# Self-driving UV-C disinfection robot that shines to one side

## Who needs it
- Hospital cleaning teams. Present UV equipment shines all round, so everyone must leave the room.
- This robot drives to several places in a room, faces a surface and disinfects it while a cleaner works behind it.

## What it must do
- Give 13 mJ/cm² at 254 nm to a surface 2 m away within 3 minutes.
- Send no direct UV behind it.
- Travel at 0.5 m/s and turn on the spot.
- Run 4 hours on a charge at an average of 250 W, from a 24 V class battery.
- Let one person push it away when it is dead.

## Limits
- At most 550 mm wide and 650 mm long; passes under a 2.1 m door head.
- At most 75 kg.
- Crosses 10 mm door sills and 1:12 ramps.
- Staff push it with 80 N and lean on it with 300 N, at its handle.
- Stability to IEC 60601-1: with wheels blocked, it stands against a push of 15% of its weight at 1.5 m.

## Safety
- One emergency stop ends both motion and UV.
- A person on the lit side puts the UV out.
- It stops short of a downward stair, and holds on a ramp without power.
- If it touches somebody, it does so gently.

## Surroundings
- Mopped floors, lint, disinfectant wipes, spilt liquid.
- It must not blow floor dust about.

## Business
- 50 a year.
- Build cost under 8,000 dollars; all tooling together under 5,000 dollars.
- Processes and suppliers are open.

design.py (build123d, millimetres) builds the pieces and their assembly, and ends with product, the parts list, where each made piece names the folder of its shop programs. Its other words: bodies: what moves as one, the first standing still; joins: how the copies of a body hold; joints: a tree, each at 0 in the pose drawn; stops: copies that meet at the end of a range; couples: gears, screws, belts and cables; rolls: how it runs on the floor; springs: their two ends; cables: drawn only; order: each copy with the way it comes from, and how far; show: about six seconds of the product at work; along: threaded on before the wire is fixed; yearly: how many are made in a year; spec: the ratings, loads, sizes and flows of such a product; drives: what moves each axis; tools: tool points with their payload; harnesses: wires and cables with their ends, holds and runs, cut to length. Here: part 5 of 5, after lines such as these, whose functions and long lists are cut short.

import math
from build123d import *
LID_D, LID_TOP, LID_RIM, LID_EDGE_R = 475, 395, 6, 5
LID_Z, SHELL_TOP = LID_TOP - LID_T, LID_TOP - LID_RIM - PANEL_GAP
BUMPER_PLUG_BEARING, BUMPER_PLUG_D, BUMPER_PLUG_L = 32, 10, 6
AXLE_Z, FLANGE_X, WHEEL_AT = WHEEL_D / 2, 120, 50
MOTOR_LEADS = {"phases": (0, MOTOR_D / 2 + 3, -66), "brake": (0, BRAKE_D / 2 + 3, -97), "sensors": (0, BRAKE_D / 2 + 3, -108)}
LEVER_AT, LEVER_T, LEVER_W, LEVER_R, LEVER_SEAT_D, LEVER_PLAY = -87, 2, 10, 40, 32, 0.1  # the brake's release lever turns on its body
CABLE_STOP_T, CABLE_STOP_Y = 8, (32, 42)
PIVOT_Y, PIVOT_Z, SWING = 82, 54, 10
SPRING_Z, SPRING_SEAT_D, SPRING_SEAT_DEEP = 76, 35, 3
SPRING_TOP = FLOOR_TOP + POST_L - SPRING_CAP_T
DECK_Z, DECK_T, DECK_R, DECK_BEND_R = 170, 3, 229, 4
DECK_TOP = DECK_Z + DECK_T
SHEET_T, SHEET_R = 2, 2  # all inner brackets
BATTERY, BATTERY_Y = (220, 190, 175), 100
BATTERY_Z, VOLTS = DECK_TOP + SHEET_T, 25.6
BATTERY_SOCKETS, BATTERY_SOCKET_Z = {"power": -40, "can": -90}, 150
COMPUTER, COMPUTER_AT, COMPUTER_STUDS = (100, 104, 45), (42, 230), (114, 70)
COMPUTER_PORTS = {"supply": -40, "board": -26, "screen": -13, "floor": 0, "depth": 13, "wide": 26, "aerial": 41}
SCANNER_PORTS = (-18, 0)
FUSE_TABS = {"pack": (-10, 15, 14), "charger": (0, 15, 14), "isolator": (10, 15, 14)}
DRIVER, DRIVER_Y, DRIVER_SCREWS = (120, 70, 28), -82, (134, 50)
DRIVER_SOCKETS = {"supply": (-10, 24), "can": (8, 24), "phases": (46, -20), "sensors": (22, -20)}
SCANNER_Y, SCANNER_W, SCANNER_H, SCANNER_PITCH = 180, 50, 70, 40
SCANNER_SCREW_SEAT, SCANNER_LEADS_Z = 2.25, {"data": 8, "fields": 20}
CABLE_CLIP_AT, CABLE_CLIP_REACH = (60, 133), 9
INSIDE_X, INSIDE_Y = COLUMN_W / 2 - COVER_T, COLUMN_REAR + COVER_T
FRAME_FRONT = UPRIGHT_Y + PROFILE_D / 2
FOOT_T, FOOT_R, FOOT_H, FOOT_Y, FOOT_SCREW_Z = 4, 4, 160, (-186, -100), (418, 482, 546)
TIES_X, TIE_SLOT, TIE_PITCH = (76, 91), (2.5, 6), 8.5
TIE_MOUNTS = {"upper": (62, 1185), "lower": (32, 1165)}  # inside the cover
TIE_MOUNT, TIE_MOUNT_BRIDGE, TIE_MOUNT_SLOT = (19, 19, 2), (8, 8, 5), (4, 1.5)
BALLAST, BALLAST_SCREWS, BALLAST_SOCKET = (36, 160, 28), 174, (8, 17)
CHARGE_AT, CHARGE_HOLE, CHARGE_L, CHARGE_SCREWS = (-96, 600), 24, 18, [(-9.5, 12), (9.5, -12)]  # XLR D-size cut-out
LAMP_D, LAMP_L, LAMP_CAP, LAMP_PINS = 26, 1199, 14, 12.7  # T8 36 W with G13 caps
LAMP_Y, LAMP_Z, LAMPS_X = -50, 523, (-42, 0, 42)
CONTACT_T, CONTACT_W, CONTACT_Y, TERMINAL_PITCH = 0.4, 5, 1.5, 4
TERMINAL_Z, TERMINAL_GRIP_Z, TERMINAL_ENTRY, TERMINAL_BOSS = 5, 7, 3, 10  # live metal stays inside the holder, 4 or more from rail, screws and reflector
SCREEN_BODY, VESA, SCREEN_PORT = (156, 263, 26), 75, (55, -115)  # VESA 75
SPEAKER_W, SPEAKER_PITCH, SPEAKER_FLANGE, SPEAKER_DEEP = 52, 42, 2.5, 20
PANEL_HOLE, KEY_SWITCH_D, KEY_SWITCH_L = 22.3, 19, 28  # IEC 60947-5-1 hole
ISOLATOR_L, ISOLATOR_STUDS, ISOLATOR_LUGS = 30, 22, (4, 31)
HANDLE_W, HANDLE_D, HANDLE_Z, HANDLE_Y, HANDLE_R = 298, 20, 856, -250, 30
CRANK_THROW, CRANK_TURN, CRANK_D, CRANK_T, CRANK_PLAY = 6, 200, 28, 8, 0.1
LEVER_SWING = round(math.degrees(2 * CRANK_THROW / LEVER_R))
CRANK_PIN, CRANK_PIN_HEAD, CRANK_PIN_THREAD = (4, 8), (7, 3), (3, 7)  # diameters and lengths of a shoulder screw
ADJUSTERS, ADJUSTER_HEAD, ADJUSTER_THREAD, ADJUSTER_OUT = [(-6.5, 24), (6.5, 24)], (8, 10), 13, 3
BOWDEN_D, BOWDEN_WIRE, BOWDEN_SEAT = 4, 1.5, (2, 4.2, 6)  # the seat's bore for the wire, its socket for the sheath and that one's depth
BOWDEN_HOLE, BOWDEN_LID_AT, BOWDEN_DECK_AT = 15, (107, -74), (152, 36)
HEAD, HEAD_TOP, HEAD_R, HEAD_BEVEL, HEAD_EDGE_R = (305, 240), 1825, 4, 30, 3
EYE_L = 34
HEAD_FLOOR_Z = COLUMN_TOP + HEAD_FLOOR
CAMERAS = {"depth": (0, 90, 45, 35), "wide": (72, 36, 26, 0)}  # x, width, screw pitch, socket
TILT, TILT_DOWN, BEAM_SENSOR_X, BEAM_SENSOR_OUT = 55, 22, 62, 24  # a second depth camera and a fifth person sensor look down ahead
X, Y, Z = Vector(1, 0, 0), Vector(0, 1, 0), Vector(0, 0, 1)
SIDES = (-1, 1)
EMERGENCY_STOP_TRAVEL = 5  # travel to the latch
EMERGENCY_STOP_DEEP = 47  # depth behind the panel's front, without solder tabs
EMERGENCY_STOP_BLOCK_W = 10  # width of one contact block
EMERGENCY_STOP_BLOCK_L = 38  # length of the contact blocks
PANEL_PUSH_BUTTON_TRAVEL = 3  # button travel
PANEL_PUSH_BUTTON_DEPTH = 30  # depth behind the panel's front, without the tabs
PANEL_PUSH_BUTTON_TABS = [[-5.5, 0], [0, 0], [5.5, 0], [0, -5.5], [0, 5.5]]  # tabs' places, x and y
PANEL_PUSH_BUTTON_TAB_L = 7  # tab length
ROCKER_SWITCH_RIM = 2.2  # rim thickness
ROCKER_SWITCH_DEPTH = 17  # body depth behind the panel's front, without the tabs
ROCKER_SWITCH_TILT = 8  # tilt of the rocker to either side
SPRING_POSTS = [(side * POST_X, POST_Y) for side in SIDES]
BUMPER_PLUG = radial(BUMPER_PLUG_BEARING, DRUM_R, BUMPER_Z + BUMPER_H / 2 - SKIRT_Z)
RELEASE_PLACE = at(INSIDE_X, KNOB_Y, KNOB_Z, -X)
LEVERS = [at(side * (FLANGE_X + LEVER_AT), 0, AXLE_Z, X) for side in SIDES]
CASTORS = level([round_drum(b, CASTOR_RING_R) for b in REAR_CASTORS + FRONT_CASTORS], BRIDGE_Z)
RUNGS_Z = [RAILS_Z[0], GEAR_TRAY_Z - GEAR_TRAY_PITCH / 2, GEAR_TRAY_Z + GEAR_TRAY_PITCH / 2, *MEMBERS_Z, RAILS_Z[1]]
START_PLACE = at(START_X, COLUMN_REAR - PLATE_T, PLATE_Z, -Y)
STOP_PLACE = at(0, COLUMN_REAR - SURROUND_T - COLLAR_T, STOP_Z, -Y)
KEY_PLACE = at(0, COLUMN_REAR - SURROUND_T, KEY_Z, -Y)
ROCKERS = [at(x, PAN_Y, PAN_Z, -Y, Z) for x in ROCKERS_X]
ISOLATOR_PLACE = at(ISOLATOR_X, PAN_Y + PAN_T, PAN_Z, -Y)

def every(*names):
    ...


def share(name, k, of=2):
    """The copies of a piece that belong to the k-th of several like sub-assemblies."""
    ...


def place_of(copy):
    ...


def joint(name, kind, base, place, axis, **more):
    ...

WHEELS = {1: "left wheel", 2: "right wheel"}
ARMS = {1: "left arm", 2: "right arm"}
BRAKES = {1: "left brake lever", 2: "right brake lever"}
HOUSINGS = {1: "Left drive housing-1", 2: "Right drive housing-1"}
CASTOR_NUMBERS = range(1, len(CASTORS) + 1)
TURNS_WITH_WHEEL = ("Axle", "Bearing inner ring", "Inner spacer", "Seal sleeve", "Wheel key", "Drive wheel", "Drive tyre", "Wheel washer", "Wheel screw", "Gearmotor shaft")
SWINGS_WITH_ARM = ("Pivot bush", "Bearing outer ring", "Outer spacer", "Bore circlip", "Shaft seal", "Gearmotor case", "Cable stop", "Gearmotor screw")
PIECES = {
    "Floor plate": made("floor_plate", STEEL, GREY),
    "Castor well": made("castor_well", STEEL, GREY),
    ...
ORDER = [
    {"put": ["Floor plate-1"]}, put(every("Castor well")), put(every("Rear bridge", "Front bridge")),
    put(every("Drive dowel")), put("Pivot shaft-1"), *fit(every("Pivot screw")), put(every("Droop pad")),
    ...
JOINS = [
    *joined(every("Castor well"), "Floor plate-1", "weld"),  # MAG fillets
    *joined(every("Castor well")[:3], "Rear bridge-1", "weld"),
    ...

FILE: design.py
# ---------------------------------------------------------------- wiring
#
# Rail     Source                                            Volts  Amps        Feeds
# FUSED    battery, 15 A main fuse                           25.6   9, 15 peak  isolator; the charger comes in here, through K6 and F4, 10 A
# VBAT     FUSED through the isolator                        25.6   9, 15 peak  control board
# VDRIVE   VBAT through F1, 7.5 A, precharge, K1 and K2      25.6   2, 8 peak   motor driver
# VBRAKE   from between K1 and K2, through F5, 0.75 A        25.6   0.4         two brakes
# VLAMP    VBAT through F2, 7.5 A, precharge, K3 and K4      25.6   5.1         three ballasts
# +12V_PC  LM2596 behind F3, 3 A                             12     2.7         computer, and from its USB ports screen, scanners and cameras
# +12V     R-78C12 behind F3                                 12     0.8         relay coils, person and cliff sensors, light board, the start button's ring
# +5V      R-78E5.0 from +12V                                5      0.4         amplifier
# +3V3     AMS1117 from +5V                                  3.3    0.15        microcontroller, watchdog, CAN and inertial sensor
#
# Wheel motors          motor driver, a channel each           "Left phases", "Right phases"
# Brakes                control board; set without power       "Left brake", "Right brake"; with the drive rocker off, the start button frees them for pushing
# Release levers        their switches bar K1 and K2           "Left brake", "Right brake"; the side knob frees the brakes without any power
# Halls and encoders    motor driver, which reports by CAN     "Left encoder", "Right encoder", "Driver CAN"
# Emergency stop        A feeds K1 and K3, B returns K2, K4    "Panel", "Signals"; it cuts drives and lamps and sets the brakes, and the computer stays on
# Key, lamp rocker      key feeds K3 and K4, rocker K4         "Panel", "Signals", "Rockers"
# Start, drive rocker   microcontroller inputs                 "Panel", "Signals", "Rockers"
# Person sensors 3-5    in series with the coil of K3          "Sensor 3" to "Sensor 5", the light board, "Signals"; the lamps burn only while the robot stands
# Person sensors 1, 2   microcontroller inputs                 "Sensor 1", "Sensor 2"; they watch the shaded side, where staff may work
# Cliff sensors, edges  microcontroller, which drops K1, K2    "Guards 1" to "Guards 4"
# Scanners' fields      microcontroller, past the computer     "Guards 1", "Guards 3"; SLOW, 1000 ahead, cuts the speed to 0.2 m/s, and HALT, 300 ahead, drops K1, K2
# Scanners, cameras     computer                               "Rear scanner", "Front scanner", "Data"; the cameras also find people who keep still
# Chassis and column    bonded to 0 V, each by its own stud    "Bonding"
#
# There is no fan to stir up dust: the aluminium drum and column shed the heat.


def header(ref, board="Control board-1", **more):
    return {"board": board, "ref": ref, **more}


def end(copy, by, point, out, row=X, **more):
    """An end given in its piece's own coordinates."""
    own = Plane(place_of(copy))
    turn = lambda way: own.from_local_coords(way) - own.origin
    return {"on": copy, "by": by, "at": own.from_local_coords(point), "out": turn(out), "row": turn(row), **more}


def driver_socket(port, by, side=1):
    x, y = DRIVER_SOCKETS[port]
    return end("Motor driver-1", by, (side * x, y, DRIVER[2]), Z, keyed="labelled sleeves")


def battery_socket(port, by):
    return end("Battery-1", by, (BATTERY_SOCKETS[port], -BATTERY[1] / 2, BATTERY_SOCKET_Z), -Y, keyed="the pack has the socket contacts")


def computer_port(port, by, proud=0):
    return end("Computer-1", by, (COMPUTER_PORTS[port], COMPUTER[1] / 2 + proud, COMPUTER[2] / 2), Y, Z)


def ballast_socket(k, by, side, way):
    return end(f"Ballast-{k}", by, (side * BALLAST_SOCKET[0], way * BALLAST[1] / 2, BALLAST_SOCKET[1]), Y * way, keyed="numbered sleeves")


def holder_terminals(k):
    return end(f"Lamp holder-{k}", "spring", (0, CONTACT_Y, TERMINAL_GRIP_Z), -Z, pitch=TERMINAL_PITCH)


def fuse_tab(name):
    return end("Main fuse-1", "spade 6.3", Vector(FUSE_TABS[name]) + Y, Y)


def inline(by, point, out, mate):
    """One half of a plug pair that hangs in the column."""
    return {"by": by, "at": point, "out": out, "row": X, "mates": mate}

def tape(copy, point, along):
    return {"by": "tape", "on": copy, "at": point, "along": along}


def pillar_tie(copy, side, z, along):
    x, y, _ = place_of(copy).position
    return {"tie": copy, "at": [x + side * 13, y, z], "along": along}


def isolator_stud(side, out):
    return end("Isolator-1", "ring M6", (0, side * ISOLATOR_STUDS / 2, -ISOLATOR_L - 3), out, -Z)


def ties(x, bundle, first, last):
    """Cable ties on the rungs, which count from 0 at the bottom."""
    return {f"tie {k}": {"tie": RUNGS[k], "at": [x, FRAME_FRONT + SHEET_T + bundle / 2, RUNGS_Z[k]], "along": Z} for k in range(first, last + 1)}


def riser(first, last):
    """The run from rung to rung."""
    return [f"tie {first}", *[item for k in range(first + 1, last + 1) for item in (round(RUNGS_Z[k] - RUNGS_Z[k - 1]), f"tie {k}")]]


def harness(name, after, ends, runs, **more):
    return {"name": name, "after": after, "ends": ends, "runs": runs, **more}


def lead(name, after, a, b, way, size, nets, amps, cover="twisted", **more):
    """Wires from pin to like pin between two ends; nets maps each net to its colour."""
    wires = [[net, f"a.{pin}", f"b.{pin}", f"{size} {colour}", amps] for pin, (net, colour) in enumerate(nets.items(), 1)]
    return harness(name, after, {"a": a, "b": b}, [{"via": ["a", *way, "b"], "cover": cover}], wires=wires, **more)


def usb(start, to, amps):
    return {"kind": "USB cable", "d": 4, "from": start, "to": to, "amps": amps}


def brake_wires(k):
    return {"VBRAKE": "red", "BRAKE_LOW": "blue", f"LEVER{k}": "white", "GND": "black"}


def motor_leads(k, side, name):
    outlet = lambda kind: end(f"Gearmotor case-{k}", "lead", MOTOR_LEADS[kind], Y, Z)
    cores = {"5V": "red", "0V": "black", "HALL_U": "yellow", "HALL_V": "green", "HALL_W": "blue", "A": "white", "B": "brown", "INDEX": "grey"}
    return [
        lead(f"{name} phases", "Motor driver-1", outlet("phases"), driver_socket("phases", "MR30", side), [165, (side * 52, -48, 142)],
             "AWG16 silicone", {f"M{k}_U": "yellow", f"M{k}_V": "green", f"M{k}_W": "blue"}, 5, "sleeve"),
        lead(f"{name} brake", "@deck", outlet("brake"), header(f"J{15 + k}", keyed="either fits"), [210 + 10 * side, (side * 26, -20, 140), (-20 + side * 4, -52, 165), (-24 + side * 4, -56, 195), (-38 + side * 6, -80, 215)],
             "AWG26 silicone", brake_wires(k), 0.2),
        harness(f"{name} encoder", "Motor driver-1", {"motor": outlet("sensors"), "driver": driver_socket("sensors", "JST PH 8", side)},
                [["motor", 185, (side * 14, -50, 138), "driver"]],
                cables=[{"kind": "8x0.14 screened robot cable", "d": 5.4, "from": "motor", "to": "driver",
                         "cores": [[f"M{k}_{net}", str(pin), str(pin), colour, 0.05] for pin, (net, colour) in enumerate(cores.items(), 1)]}])]


def bridge_clip(k):
    return {"by": f"Cable clip-{k}", "at": (place_of(f"Cable clip-{k}") * Pos(0, CABLE_CLIP_REACH, 3)).position, "along": X}


def scanner_outlet(k, kind):
    return end(f"Laser scanner-{k}", "lead", (0, SCANNER_W / 2 + 2, SCANNER_LEADS_Z[kind]), Y)


def edge_socket(k):
    plug = Plane(BUMPER_PLUG)
    return end(f"Safety edge-{k}", "JST PH 2", (BUMPER_PLUG * Pos(0, 0, -BUMPER_PLUG_L)).position, -plug.z_dir, plug.x_dir)


def scanner_lead(k, name, to_pillar, tie, onward):
    ends = {"scanner": scanner_outlet(k, "data"), "computer": end("Computer-1", "USB-A", (COMPUTER[0] / 2, SCANNER_PORTS[k - 1], COMPUTER[2] / 2), X, Z)}
    return harness(name, "@deck", ends, [["scanner", 80, "clip", to_pillar, "tie", *onward, "computer"]], holds={"clip": bridge_clip(2 * k), "tie": tie},
                   cables=[usb("scanner", "computer", 0.5)])


def guard_wires(k):
    """Net, far end and colour, in the order of the header's pins: a cliff sensor, on the left a scanner's fields, and at the front left and rear right a safety edge."""
    wires = [("+12V", "cliff.1", "brown"), (f"CLIFF{k}", "cliff.2", "black"), ("GND", "cliff.3", "blue")]
    if k in GUARD_SCANNERS:
        wires += [(f"SLOW{GUARD_SCANNERS[k]}", "fields.1", "yellow"), (f"HALT{GUARD_SCANNERS[k]}", "fields.2", "orange"), ("GND", "fields.3", "blue")]
    if k in GUARD_EDGES:
        wires += [(GUARD_EDGES[k], "edge.1", "white"), ("GND", "edge.2", "black")]
    return wires


def guard_leads(k, ways, holds, **ends):
    """The scanner's fields come in its own jacketed lead; the rest is sleeved wire."""
    ends.update(board=header(GUARD_HEADERS[k], keyed="numbered sleeves"), cliff=end(f"Cliff sensor-{k}", "lead", (0, -2, 0), -Z))
    pins, cables = list(enumerate(guard_wires(k), 1)), []
    if k in GUARD_SCANNERS:
        ends["fields"] = scanner_outlet(GUARD_SCANNERS[k], "fields")
        cables.append({"kind": "3x0.14 cable", "d": 4, "from": "board", "to": "fields",
                       "cores": [[net, str(pin), to[-1], colour, 0.01] for pin, (net, to, colour) in pins if "fields" in to]})
    return harness(f"Guards {k}", "@deck", ends, [way if "fields" in way else {"via": way, "cover": "sleeve"} for way in ways], holds=holds, cables=cables,
                   wires=[[net, f"board.{pin}", to, f"AWG26 {colour}", 0.02] for pin, (net, to, colour) in pins if "fields" not in to])


def front_holds(k, side):
    return {"tie": pillar_tie(f"Front pillar-{k}", -side, 134, [0, -1, 0.4]), "tape": tape("Deck-1", [side * 122, -10, DECK_TOP + 2.5], Y)}


def rear_tape(side):
    return tape("Deck-1", [side * 124, -152, DECK_TOP + 2.5], [side * 0.3, 1, 0])


def from_front_cliff(side):
    return ["cliff", 125, (side * 90, 146, 154), (side * 118, 132, 142), (side * 148, 136, 128), "tie"]


def over_front_deck(side):
    return ["tie", 170, (side * 138, 78, 154), (side * 136, 70, 182), "tape"]


def from_rear_cliff(side):
    return ["cliff", 155, (side * 92, -146, 154), (side * 112, -116, 150), (side * 124, -110, 171), (side * 128, -122, 186), "tape"]


def sensor_lead(k, way, **more):
    return lead(f"Sensor {k}", "@cameras", header(f"J{k}", "Light board-1", keyed="numbered sleeves"), end(f"Person sensor-{k}", "JST GH 4", (0, 0, -EYE_L), -Z), way,
                "AWG28", dict(zip(("+12V", "SENSORS_LOW", *SENSOR_CONTACTS[k - 1]), ("red", "black", "yellow", "white"))), 0.06, **more)


RUNGS = ["Holder rail-1", "Ballast tray-1", "Ballast tray-1", *every("Cross member"), "Holder rail-2"]
CAN_WIRES = {"CANH": "yellow", "CANL": "green", "GND": "black"}
GUARD_HEADERS, GUARD_SCANNERS, GUARD_EDGES = {1: "J12", 2: "J18", 3: "J19", 4: "J20"}, {1: 2, 3: 1}, {1: "EDGE", 4: "EDGE2"}  # by the cliff sensor's number
HEAD_WIRES = {"+12V": "red", "BAND_LOW": "blue", "SENSORS_LOW": "orange", "GND": "black", "PIR1": "white", "PIR2": "grey", "KEY": "violet", "CLEAR": "yellow"}
SENSOR_CONTACTS = [("PIR1", "GND"), ("PIR2", "GND"), ("LOOP1", "LOOP2"), ("LOOP2", "CLEAR"), ("KEY", "LOOP1")]
CHARGE_WIRES = [("VCHARGE", "AWG16 red", 8), ("GND", "AWG16 black", 8), ("INHIBIT", "AWG22 white", 0.02)]
PANEL_PLUG, CHARGE_PLUG = [72, -152, 1100], [-84, -112, 562]  # where the cover's wiring parts from the frame's
PANEL_WIRES = [("+12V", "stop in.1", "red"), ("STOP_A", "stop out.1", "yellow"), ("GND", "stop in.2", "black"), ("STOP_B", "stop out.2", "orange"),
               ("STOP_A", "key.1", "yellow"), ("KEY", "key.2", "violet"), ("START", "start.1", "green"), ("GND", "start.2", "black"),
               ("+12V", "start.3", "red"), ("READY_LOW", "start.4", "blue"), ("SPEAKER_P", "speaker.1", "white"), ("SPEAKER_N", "speaker.2", "grey")]
START_TABS_Z = -PANEL_PUSH_BUTTON_DEPTH - PANEL_PUSH_BUTTON_TAB_L
TUBES = (1, 2, 3)
HEAVY = "2.5 mm2 silicone"

HARNESSES = [
    *motor_leads(1, -1, "Left"), *motor_leads(2, 1, "Right"),
    lead("Driver supply", "@deck", header("J2"), driver_socket("supply", "XT30"), [220, (-8, -85, 232), (-16, -62, 195), (-16, -62, 160)], "AWG16", {"GND": "black", "VDRIVE": "red"}, 8),
    lead("Driver CAN", "@deck", header("J8"), driver_socket("can", "JST XH 3"), [180, (-30, -74, 208), (-25, -62, 190), (-24, -62, 160)], "AWG24", CAN_WIRES, 0.05),
    scanner_lead(1, "Rear scanner", 90, pillar_tie("Lower pillar-2", 1, 125, Z), [240, (130, -104, 165), (134, -103, 195), (168, -72, 208), (162, -28, 212)]),
    scanner_lead(2, "Front scanner", 130, pillar_tie("Front pillar-2", -1, 122, [0, -1, 0.4]), [255, (144, 72, 165), (146, 68, 198), (170, 28, 222), (162, -14, 230)]),
    guard_leads(1, [from_front_cliff(-1), ["fields", 80, "clip", 130, (-125, 140, 110), "tie"], ["edge", 170, (-95, 160, 92), (-105, 145, 104), (-145, 142, 122), "tie"],
                    [*over_front_deck(-1), 195, (-114, -100, 188), (-95, -145, 210), "board"]], {**front_holds(1, -1), "clip": bridge_clip(3)},
                edge=edge_socket(1)),
    guard_leads(2, [from_front_cliff(1), [*over_front_deck(1), 150, (100, -58, 185), (76, -95, 208), "board"]], front_holds(2, 1)),
    guard_leads(3, [from_rear_cliff(-1), ["fields", 80, "clip", 90, "tie", 120, (-130, -104, 165), (-133, -118, 188), "tape"], ["tape", 110, (-108, -182, 192), (-88, -182, 214), "board"]],
                {"clip": bridge_clip(1), "tie": pillar_tie("Lower pillar-1", -1, 125, Z), "tape": rear_tape(-1)}),
    guard_leads(4, [from_rear_cliff(1), ["edge", 200, (107, -170, 92), (108, -146, 108), (121, -124, 140), (130, -114, 171), (131, -126, 186), "tape"],
                    ["tape", 105, (108, -180, 192), (87, -180, 212), "board"]], {"tape": rear_tape(1)}, edge=edge_socket(2)),
    lead("Computer supply", "@deck", header("J5"), computer_port("supply", "Micro-Fit 2x1"), [215, (12, -130, 250), (4, -55, 312)], "AWG20", {"+12V_PC": "yellow", "GND": "black"}, 2.7),
    harness("Board link", "@deck", {"board": header("J6"), "computer": computer_port("board", "USB-A")}, [["board", 240, (50, -140, 275), (24, -60, 338), "computer"]],
            cables=[usb("board", "computer", 0.01)]),
    lead("Battery CAN", "@strap", header("J7"), battery_socket("can", "JST XH 3"), [195, (-55, -78, 240), (-85, -35, 310)], "AWG24", CAN_WIRES, 0.05),
    harness("Battery", "@cover", {"battery": battery_socket("power", "XT60"), "fuse": fuse_tab("pack"), "isolator": isolator_stud(-1, -Y), "board": header("J1")},
            [{"via": ["battery", 100, (-62, -32, 300), "fuse"], "cover": "red sleeve"}, ["battery", 185, (-25, -65, 300), "board"],
             {"via": ["board", 262, (0, -108, 300), (24, -122, 392), "isolator"], "cover": "red sleeve"}],
            wires=[["PACK", "battery.2", "fuse.1", f"{HEAVY} red", 15], ["GND", "battery.1", "board.1", f"{HEAVY} black", 15], ["VBAT", "isolator.1", "board.2", f"{HEAVY} red", 15]]),
    harness("Isolator feed", "@cover", {"fuse": fuse_tab("isolator"), "isolator": isolator_stud(1, -X)},
            [{"via": ["fuse", 310, (-52, -45, 290), (-20, -100, 360), (-8, -112, 430), "isolator"], "cover": "red sleeve"}],
            wires=[["FUSED", "fuse.1", "isolator.1", f"{HEAVY} red", 15]]),
    harness("Bonding", "@frame", {"board": header("J14"), "deck": end("Earth stud-1", "ring M4", (0, 0, DECK_T), X, Z), "column": end("Earth stud-2", "ring M4", (0, 0, FOOT_T), -X, Z)},
            [["board", 80, (-80, -168, 215), "deck"], {"via": ["board", 290, (-45, -150, 290), (-42, -128, 385), (-42, -130, 412), (-34, -152, 414), "column"], "cover": "sleeve"}],
            wires=[["GND", f"board.{pin}", f"{stud}.1", "AWG16 green-yellow", 0.01] for pin, stud in enumerate(("deck", "column"), 1)]),
    harness("Rockers", "@cover",
            {"board": header("J11"), **{name: end(f"Rocker housing-{k}", "spade 6.3", (5, 0, -ROCKER_SWITCH_DEPTH - 2), -Z, pitch=10) for k, name in ((1, "drive"), (2, "lamp"))}},
            [{"via": ["board", 265, (-55, -135, 280), (-32, -122, 380), "fork"], "cover": "sleeve"}, ["fork", 65, "drive"], ["fork", 65, "lamp"]],
            holds={"fork": {"at": [-30, -116, 430], "along": Z}},
            wires=[[net, f"board.{pin}", to, f"AWG22 {colour}", 0.04] for pin, (net, to, colour) in enumerate(
                (("KEY", "lamp.1", "violet"), ("ARMED", "lamp.2", "orange"), ("DRIVE_ON", "drive.1", "green"), ("GND", "drive.2", "black")), 1)]),
    harness("Charge feed", "@deck", {"fuse": fuse_tab("charger"), "board": header("J15", keyed="the other gender than the drives' plug")}, [{"via": ["fuse", 255, (-62, -45, 290), (-30, -160, 250), "board"], "cover": "red sleeve"}],
            wires=[["FUSED", "fuse.1", "board.2", "1.5 mm2 silicone red", 8]]),
    harness("Charger", "@frame", {"board": header("J4"), "plug": inline("Mini-Fit 2x2", CHARGE_PLUG, -Z, "Charge pigtail.plug")},
            [{"via": ["board", 365, (-40, -140, 300), (-40, -100, 400), (-50, -100, 430), (-80, -112, 465), "tie 0", 42, "plug"], "cover": "sleeve"}], holds=ties(-TIES_X[1], 6, 0, 0),
            wires=[[net, f"board.{pin}", f"plug.{pin}", wire, amps] for pin, (net, wire, amps) in enumerate(CHARGE_WIRES, 1)]),
    harness("Charge pigtail", "Side knob-1", {"socket": end("Charge socket-1", "solder", (0, 0, -CHARGE_L), -Z, pitch=5), "plug": inline("Mini-Fit 2x2", CHARGE_PLUG, Z, "Charger.plug")},
            [["socket", 70, (-72, -102, 606), "plug"]],  # soldered on the bench: its plug passes through the socket's hole
            wires=[[net, f"plug.{pin}", f"socket.{pin}", wire, amps] for pin, (net, wire, amps) in enumerate(CHARGE_WIRES, 1)]),
    harness("Lamp supply", "@frame", {"board": header("J3"), **{f"ballast {k}": ballast_socket(k, "JST VH 2", 1, -1) for k in TUBES}},
            [{"via": ["board", 340, (-54, -105, 300), (-48, -114, 395), *riser(0, 1)], "cover": "braid"},
             *[["tie 1", length, (x - 22, -120, 634), f"ballast {k}"] for k, x, length in zip(TUBES, LAMPS_X, (75, 110, 155))]], holds=ties(-TIES_X[0], 8, 0, 1),
            wires=[wire for k in TUBES for wire in (["VLAMP", f"board.{k + 3}", f"ballast {k}.1", "AWG18 red", 1.7], ["GND", f"board.{k}", f"ballast {k}.2", "AWG18 black", 1.7])]),
    *[lead(f"Lower tube lead {k}", "@frame", ballast_socket(k, "Mini-Fit 2x1", -1, -1), holder_terminals(k), [170, (x + 6, -106, 620), (x + 2, -106, 545)],
           "0.5 mm2 PTFE 600 V", {f"TUBE{k}_A": "white", f"TUBE{k}_B": "blue"}, 0.43) for k, x in zip(TUBES, LAMPS_X)],
    harness("Upper tube leads", "@frame", {**{f"ballast {k}": ballast_socket(k, "Mini-Fit 2x1", 0, 1) for k in TUBES}, **{f"holder {k}": holder_terminals(k + 3) for k in TUBES}},
            [*[[f"ballast {k}", length, "tie 2"] for k, length in zip(TUBES, (75, 110, 155))], {"via": riser(2, 6), "cover": "grey braid"},
             *[{"via": ["tie 6", length, (x - 6, -114, 1700), f"holder {k}"], "cover": "grey braid"}  # they bend over the top cross member's cut edge
               for k, x, length in zip(TUBES, LAMPS_X, (125, 155, 195))]], holds=ties(-TIES_X[0], 6, 2, 6),
            wires=[[f"TUBE{k}_{net}", f"ballast {k}.{pin}", f"holder {k}.{pin}", f"0.5 mm2 PTFE 600 V {colour}", 0.43] for k in TUBES for pin, net, colour in ((1, "C", "white"), (2, "D", "blue"))]),
    harness("Panel", "Tie mount-1",
            {"plug": inline("Micro-Fit 2x6", PANEL_PLUG, Z, "Signals.plug"),
             **{name: end("Emergency stop contacts-1", "ferrule", (0, way * EMERGENCY_STOP_BLOCK_L / 2, 8 - EMERGENCY_STOP_DEEP), Y * way, pitch=EMERGENCY_STOP_BLOCK_W)
                for name, way in (("stop in", -1), ("stop out", 1))},
             "key": end("Key switch-1", "solder", (0, 0, -KEY_SWITCH_L - 6), -Z, pitch=8),
             "speaker": end("Speaker-1", "solder", (0, 0, -SPEAKER_DEEP - 6), -Z, pitch=8),
             "start": end("Start button body-1", "solder", (0, 0, START_TABS_Z), -Z,
                          pins={str(pin): (START_PLACE * Pos(x, y, START_TABS_Z)).position for pin, (x, y) in enumerate(PANEL_PUSH_BUTTON_TABS[1:], 1)})},
            [["plug", 95, "upper"], ["upper", 115, (48, -150, 1245), "speaker"], ["upper", 165, (25, -170, 1232), (-30, -145, 1250), "start"], ["upper", 70, (48, -182, 1205), "lower"],
             ["lower", 78, "stop out"], ["lower", 165, (32, -180, 1100), (18, -166, 1050), "stop in"], ["lower", 185, (36, -178, 1100), (22, -150, 1036), "key"]],
            holds={name: {"tie": f"Tie mount-{k}", "at": [x, INSIDE_Y + TIE_MOUNT_BRIDGE[2] + 3, z], "along": Z} for k, (name, (x, z)) in enumerate(TIE_MOUNTS.items(), 1)},
            wires=[[net, f"plug.{pin}", to, f"AWG24 {colour}", 0.3] for pin, (net, to, colour) in enumerate(PANEL_WIRES, 1)]),
    harness("Signals", "Light band-1",
            {"panel": header("J9"), "head": header("J10"), "light": header("J6", "Light board-1"), "plug": inline("Micro-Fit 2x6", PANEL_PLUG, -Z, "Panel.plug")},
            [["panel", 60, "fork"], ["head", 70, "fork"], {"via": ["fork", 295, (50, -100, 400), (84, -108, 465), *riser(0, 7)], "cover": "braid"},
             ["tie 7", 140, (85, -130, 1785), (55, -148, 1808), "light"], ["tie 3", 125, "plug"]],
            holds={"fork": {"at": [58, -98, 255], "along": Z}, **ties(TIES_X[1], 9, 0, 7)},
            wires=[*[[net, f"panel.{pin}", f"plug.{pin}", f"AWG24 {colour}", 0.3] for pin, (net, _, colour) in enumerate(PANEL_WIRES, 1)],
                   *[[net, f"head.{pin}", f"light.{pin}", f"AWG24 {colour}", 0.2] for pin, (net, colour) in enumerate(HEAD_WIRES.items(), 1)]]),
    harness("Data", "@cameras",
            {"screen port": computer_port("screen", "USB-C"), "depth port": computer_port("depth", "USB-A"), "wide port": computer_port("wide", "USB-A"),
             "aerial port": computer_port("aerial", "SMA", 6), "screen": end("Touchscreen-1", "USB-C", (*SCREEN_PORT, -SCREEN_BODY[2]), -Z),
             **{kind: end(f"{kind.capitalize()} camera-1", "USB-C", (socket, 0, 0), -Z) for kind, (_, _, _, socket) in CAMERAS.items()},
             "floor port": computer_port("floor", "USB-A"), "floor": end("Depth camera-2", "USB-C", (CAMERAS["depth"][3], 0, 0), -Z),
             "aerial": end("Aerial-1", "lead", (0, -11, 3), -Y)},
            [*[[f"{name} port", length, "fork"] for name, length in (("screen", 90), ("floor", 85), ("depth", 85), ("wide", 90), ("aerial", 100))],
             {"via": ["fork", 190, (42, -114, 405), (70, -116, 460), *riser(0, 7)], "cover": "ties"}, ["tie 4", 220, (66, -105, 1300), (56, -110, 1360), "screen"],
             ["tie 7", 190, (62, -95, 1798), "depth"], ["tie 7", 185, (75, -95, 1800), "wide"], ["tie 7", 110, (62, -104, 1778), "aerial"],
             ["tie 7", 230, (45, -108, 1790), (-20, -70, 1806), "floor"]],
            holds={"fork": {"at": [45, -80, 355], "along": [0, -1, 0.6]}, **ties(TIES_X[0], 12, 0, 7)},
            cables=[usb("screen port", "screen", 1.2), usb("depth port", "depth", 0.6), usb("floor port", "floor", 0.6), usb("wide port", "wide", 0.2),
                    {"kind": "coax", "d": 2.8, "from": "aerial port", "to": "aerial", "amps": 0.01}]),
    *[sensor_lead(k, [150, (side * 112, -135, 1797), (side * 118, -105, 1800), (side * 102, -105, 1808), (side * 103, -143, 1812)]) for k, side in zip((1, 2), SIDES)],
    *[sensor_lead(k, [120, (side * 78, -138, 1802), (side * 94, -100, 1780), "tape", 170, (side * 108, -20, 1768), (side * 92, -45, 1790), (side * 96, -15, 1806)],
                  holds={"tape": tape("Head base-1", [side * 106, -65, HEAD_FLOOR_Z + 1.5], Y)}) for k, side in zip((3, 4), SIDES)],
    sensor_lead(5, [110, (-46, -135, 1802), (-58, -100, 1780), "tape", 85, (-62, -25, 1795)], holds={"tape": tape("Head base-1", [-BEAM_SENSOR_X, -70, HEAD_FLOOR_Z + 1.5], Y)}),
]


def bowden(k, side, under_deck):
    """The wire from crank pin to brake lever, and its sheath from adjuster to cable stop."""
    x, z, aside = LEVERS[k - 1].position.X, AXLE_Z + LEVER_R, -side * BOWDEN_SEAT[1] / 2
    lid, deck = ((u, v + aside) for u, v in (BOWDEN_LID_AT, BOWDEN_DECK_AT))
    sheath = [["chassis", (place_of(f"Cable adjuster-{k}") * Pos(0, 0, ADJUSTER_HEAD[1] - BOWDEN_SEAT[2])).position, -Z],
              ["chassis", [*lid, LID_TOP + 5], -Z], ["chassis", [*lid, LID_Z - 5], -Z], ["chassis", [*deck, DECK_Z], -Z],
              *[["chassis", point, way] for point, way in under_deck],
              [ARMS[k], [x, CABLE_STOP_Y[1] + 4, z], -Y], [ARMS[k], [x, CABLE_STOP_Y[1] - BOWDEN_SEAT[2], z], -Y]]
    wire = [["brake release", (place_of("Crank pin-1") * Pos(0, -CRANK_PIN[0] / 2, CRANK_PIN[1] / 2 + side)).position, -Z],
            ["chassis", (place_of(f"Cable adjuster-{k}") * Pos(0, 0, -ADJUSTER_THREAD)).position, -Z], *sheath, [BRAKES[k], [x, LEVER_W / 2, z], -Y]]
    return [{"d": BOWDEN_WIRE, "finish": "steel", "through": wire}, {"d": BOWDEN_D, "finish": "black plastic", "through": sheath}]


product = {
    "name": "One-sided UV-C disinfection robot",
    "yearly": 50,
    "pieces": PIECES,
    "bodies": {
        "chassis": ["Floor plate-1"],
        **{arm: [HOUSINGS[k], *[copy for name in SWINGS_WITH_ARM for copy in share(name, k)]] for k, arm in ARMS.items()},
        **{wheel: [copy for name in TURNS_WITH_WHEEL for copy in share(name, k)] for k, wheel in WHEELS.items()},
        **{f"swivel {k}": [f"Castor body-{k}"] for k in CASTOR_NUMBERS},
        **{f"castor {k}": [f"Castor wheels-{k}"] for k in CASTOR_NUMBERS},
        "stop button": ["Emergency stop head-1"], "start button": ["Start button-1"], "key": ["Key barrel-1"],
        "drive rocker": ["Rocker-1"], "lamp rocker": ["Rocker-2"], "isolator": ["Isolator key-1"],
        "brake release": every("Release crank", "Crank pin", "Stop pin", "Side knob", "Knob screw"),
        **{lever: [f"Brake lever-{k}"] for k, lever in BRAKES.items()},
    },
    "joins": JOINS,
    "joints": [
        *[joint(arm, "hinge", "chassis", place_of(f"Pivot bush-{2 * k}"), -X, range=[-SWING, SWING]) for k, arm in ARMS.items()],  # they droop where the floor falls away
        *[joint(wheel, "hinge", ARMS[k], place_of(f"Inner spacer-{k}"), X) for k, wheel in WHEELS.items()],
        *[joint(f"swivel {k}", "hinge", "chassis", CASTORS[k - 1], Z) for k in CASTOR_NUMBERS],
        *[joint(f"castor {k}", "hinge", f"swivel {k}", place_of(f"Castor wheels-{k}"), X) for k in CASTOR_NUMBERS],
        joint("stop button", "slide", "chassis", STOP_PLACE, Y, range=[0, EMERGENCY_STOP_TRAVEL]),  # it latches, and a twist frees it
        joint("start button", "slide", "chassis", START_PLACE, Y, range=[0, PANEL_PUSH_BUTTON_TRAVEL]),
        joint("key", "hinge", "chassis", KEY_PLACE, Y, range=[0, 90], holds_by=["Key switch-1", "Key barrel-1"]),  # the operator carries its key
        *[joint(name, "hinge", "chassis", place * Pos(0, 0, ROCKER_SWITCH_RIM / 2), -X, range=[0, 2 * ROCKER_SWITCH_TILT], holds_by=[f"Rocker housing-{k}", f"Rocker-{k}"])
          for k, (name, place) in enumerate(zip(("drive rocker", "lamp rocker"), ROCKERS), 1)],
        joint("isolator", "hinge", "chassis", ISOLATOR_PLACE, -Y, range=[0, 90], holds_by=["Isolator-1", "Isolator key-1"]),
        joint("brake release", "hinge", "chassis", RELEASE_PLACE, -X, range=[0, CRANK_TURN]),  # the brakes' springs hold it on either stop
        *[joint(lever, "hinge", ARMS[k], LEVERS[k - 1], -X, range=[0, LEVER_SWING]) for k, lever in BRAKES.items()],
    ],
    "stops": [*[{"joint": arm, "at": angle, "between": [HOUSINGS[k], f"{stop}-{k}"]} for k, arm in ARMS.items() for angle, stop in ((SWING, "Spring cap"), (-SWING, "Droop pad"))],
              *[{"joint": "brake release", "at": angle, "between": ["Stop pin-1", "Release block-1"]} for angle in (0, CRANK_TURN)]],
    "couples": [{"follows": lever, "drive": "brake release", "ratio": LEVER_SWING / CRANK_TURN, "cable": True} for k, lever in BRAKES.items()],
    "cables": [*bowden(1, -1, [((120, 62, 132), (-1, 0.75, -0.15)), ((20, 108, 122), (-1, 0, -0.1))]),
               *bowden(2, 1, [((118, 55, 131), (-1, 0.7, -0.15)), ((66, 80, 122), (-1, 0, -0.15))])],
    "springs": [{"copy": f"Wheel spring-{k}", "from": [ARMS[k], [x, y, SPRING_Z]], "to": ["chassis", [x, y, SPRING_TOP]]} for k, (x, y) in enumerate(SPRING_POSTS, 1)],
    "rolls": {"along": Y, "wheels": [[wheel, f"Drive tyre-{k}"] for k, wheel in WHEELS.items()] + [[f"castor {k}", f"Castor wheels-{k}"] for k in CASTOR_NUMBERS]},
    # A 1:12 ramp with 0.5 m/s2 of speeding up takes 3.8 N m a wheel. The driver limits the speed to 0.5 m/s, from which a stop takes 125;
    # near obstacles and in reverse the limit is 0.2 m/s, and a stop takes 26; before a ramp down it is 0.1 m/s.
    # Each brake holds 5 N m at its wheel. Pushed at a walk, 1.4 m/s, the motors turn at 2850 of their 3000 rpm.
    "drives": [{"joint": wheel, "by": [f"Gearmotor case-{k}", f"Gearmotor shaft-{k}"], "rated": 4, "peak": 8, "speed": 384, "brake": True} for k, wheel in WHEELS.items()],
    "tools": [{"on": "UV lamp-2", "at": [0, LAMP_Y, LAMP_Z + LAMP_L / 2], "payload_kg": 0}],
    "harnesses": HARNESSES,
    "order": ORDER,
    "show": [
        {"move": {"key": 90, "drive rocker": 16, "lamp rocker": 16, "start button": 3}, "seconds": 0.5},
        {"move": {"start button": 0, "roll": 900}, "seconds": 2.2},
        {"move": {"roll": 820, **{f"swivel {k}": 180 for k in CASTOR_NUMBERS}}, "seconds": 0.7},
        {"move": {"roll": 600}, "seconds": 1.4},
        {"light": True, "seconds": 1.8},
    ],
    "spec": {
        "grams": 66000,
        "size": [LID_D, None, HEAD_TOP], "volts": VOLTS, "watts": 250, "run_hours": 4,
        "loads": [{"on": "Handle-1", "newtons": 80, "way": Y, "at": [0, HANDLE_Y, HANDLE_Z]},
                  {"on": "Handle-1", "newtons": 300, "way": -Z, "at": [0, HANDLE_Y, HANDLE_Z]}],
    },
}
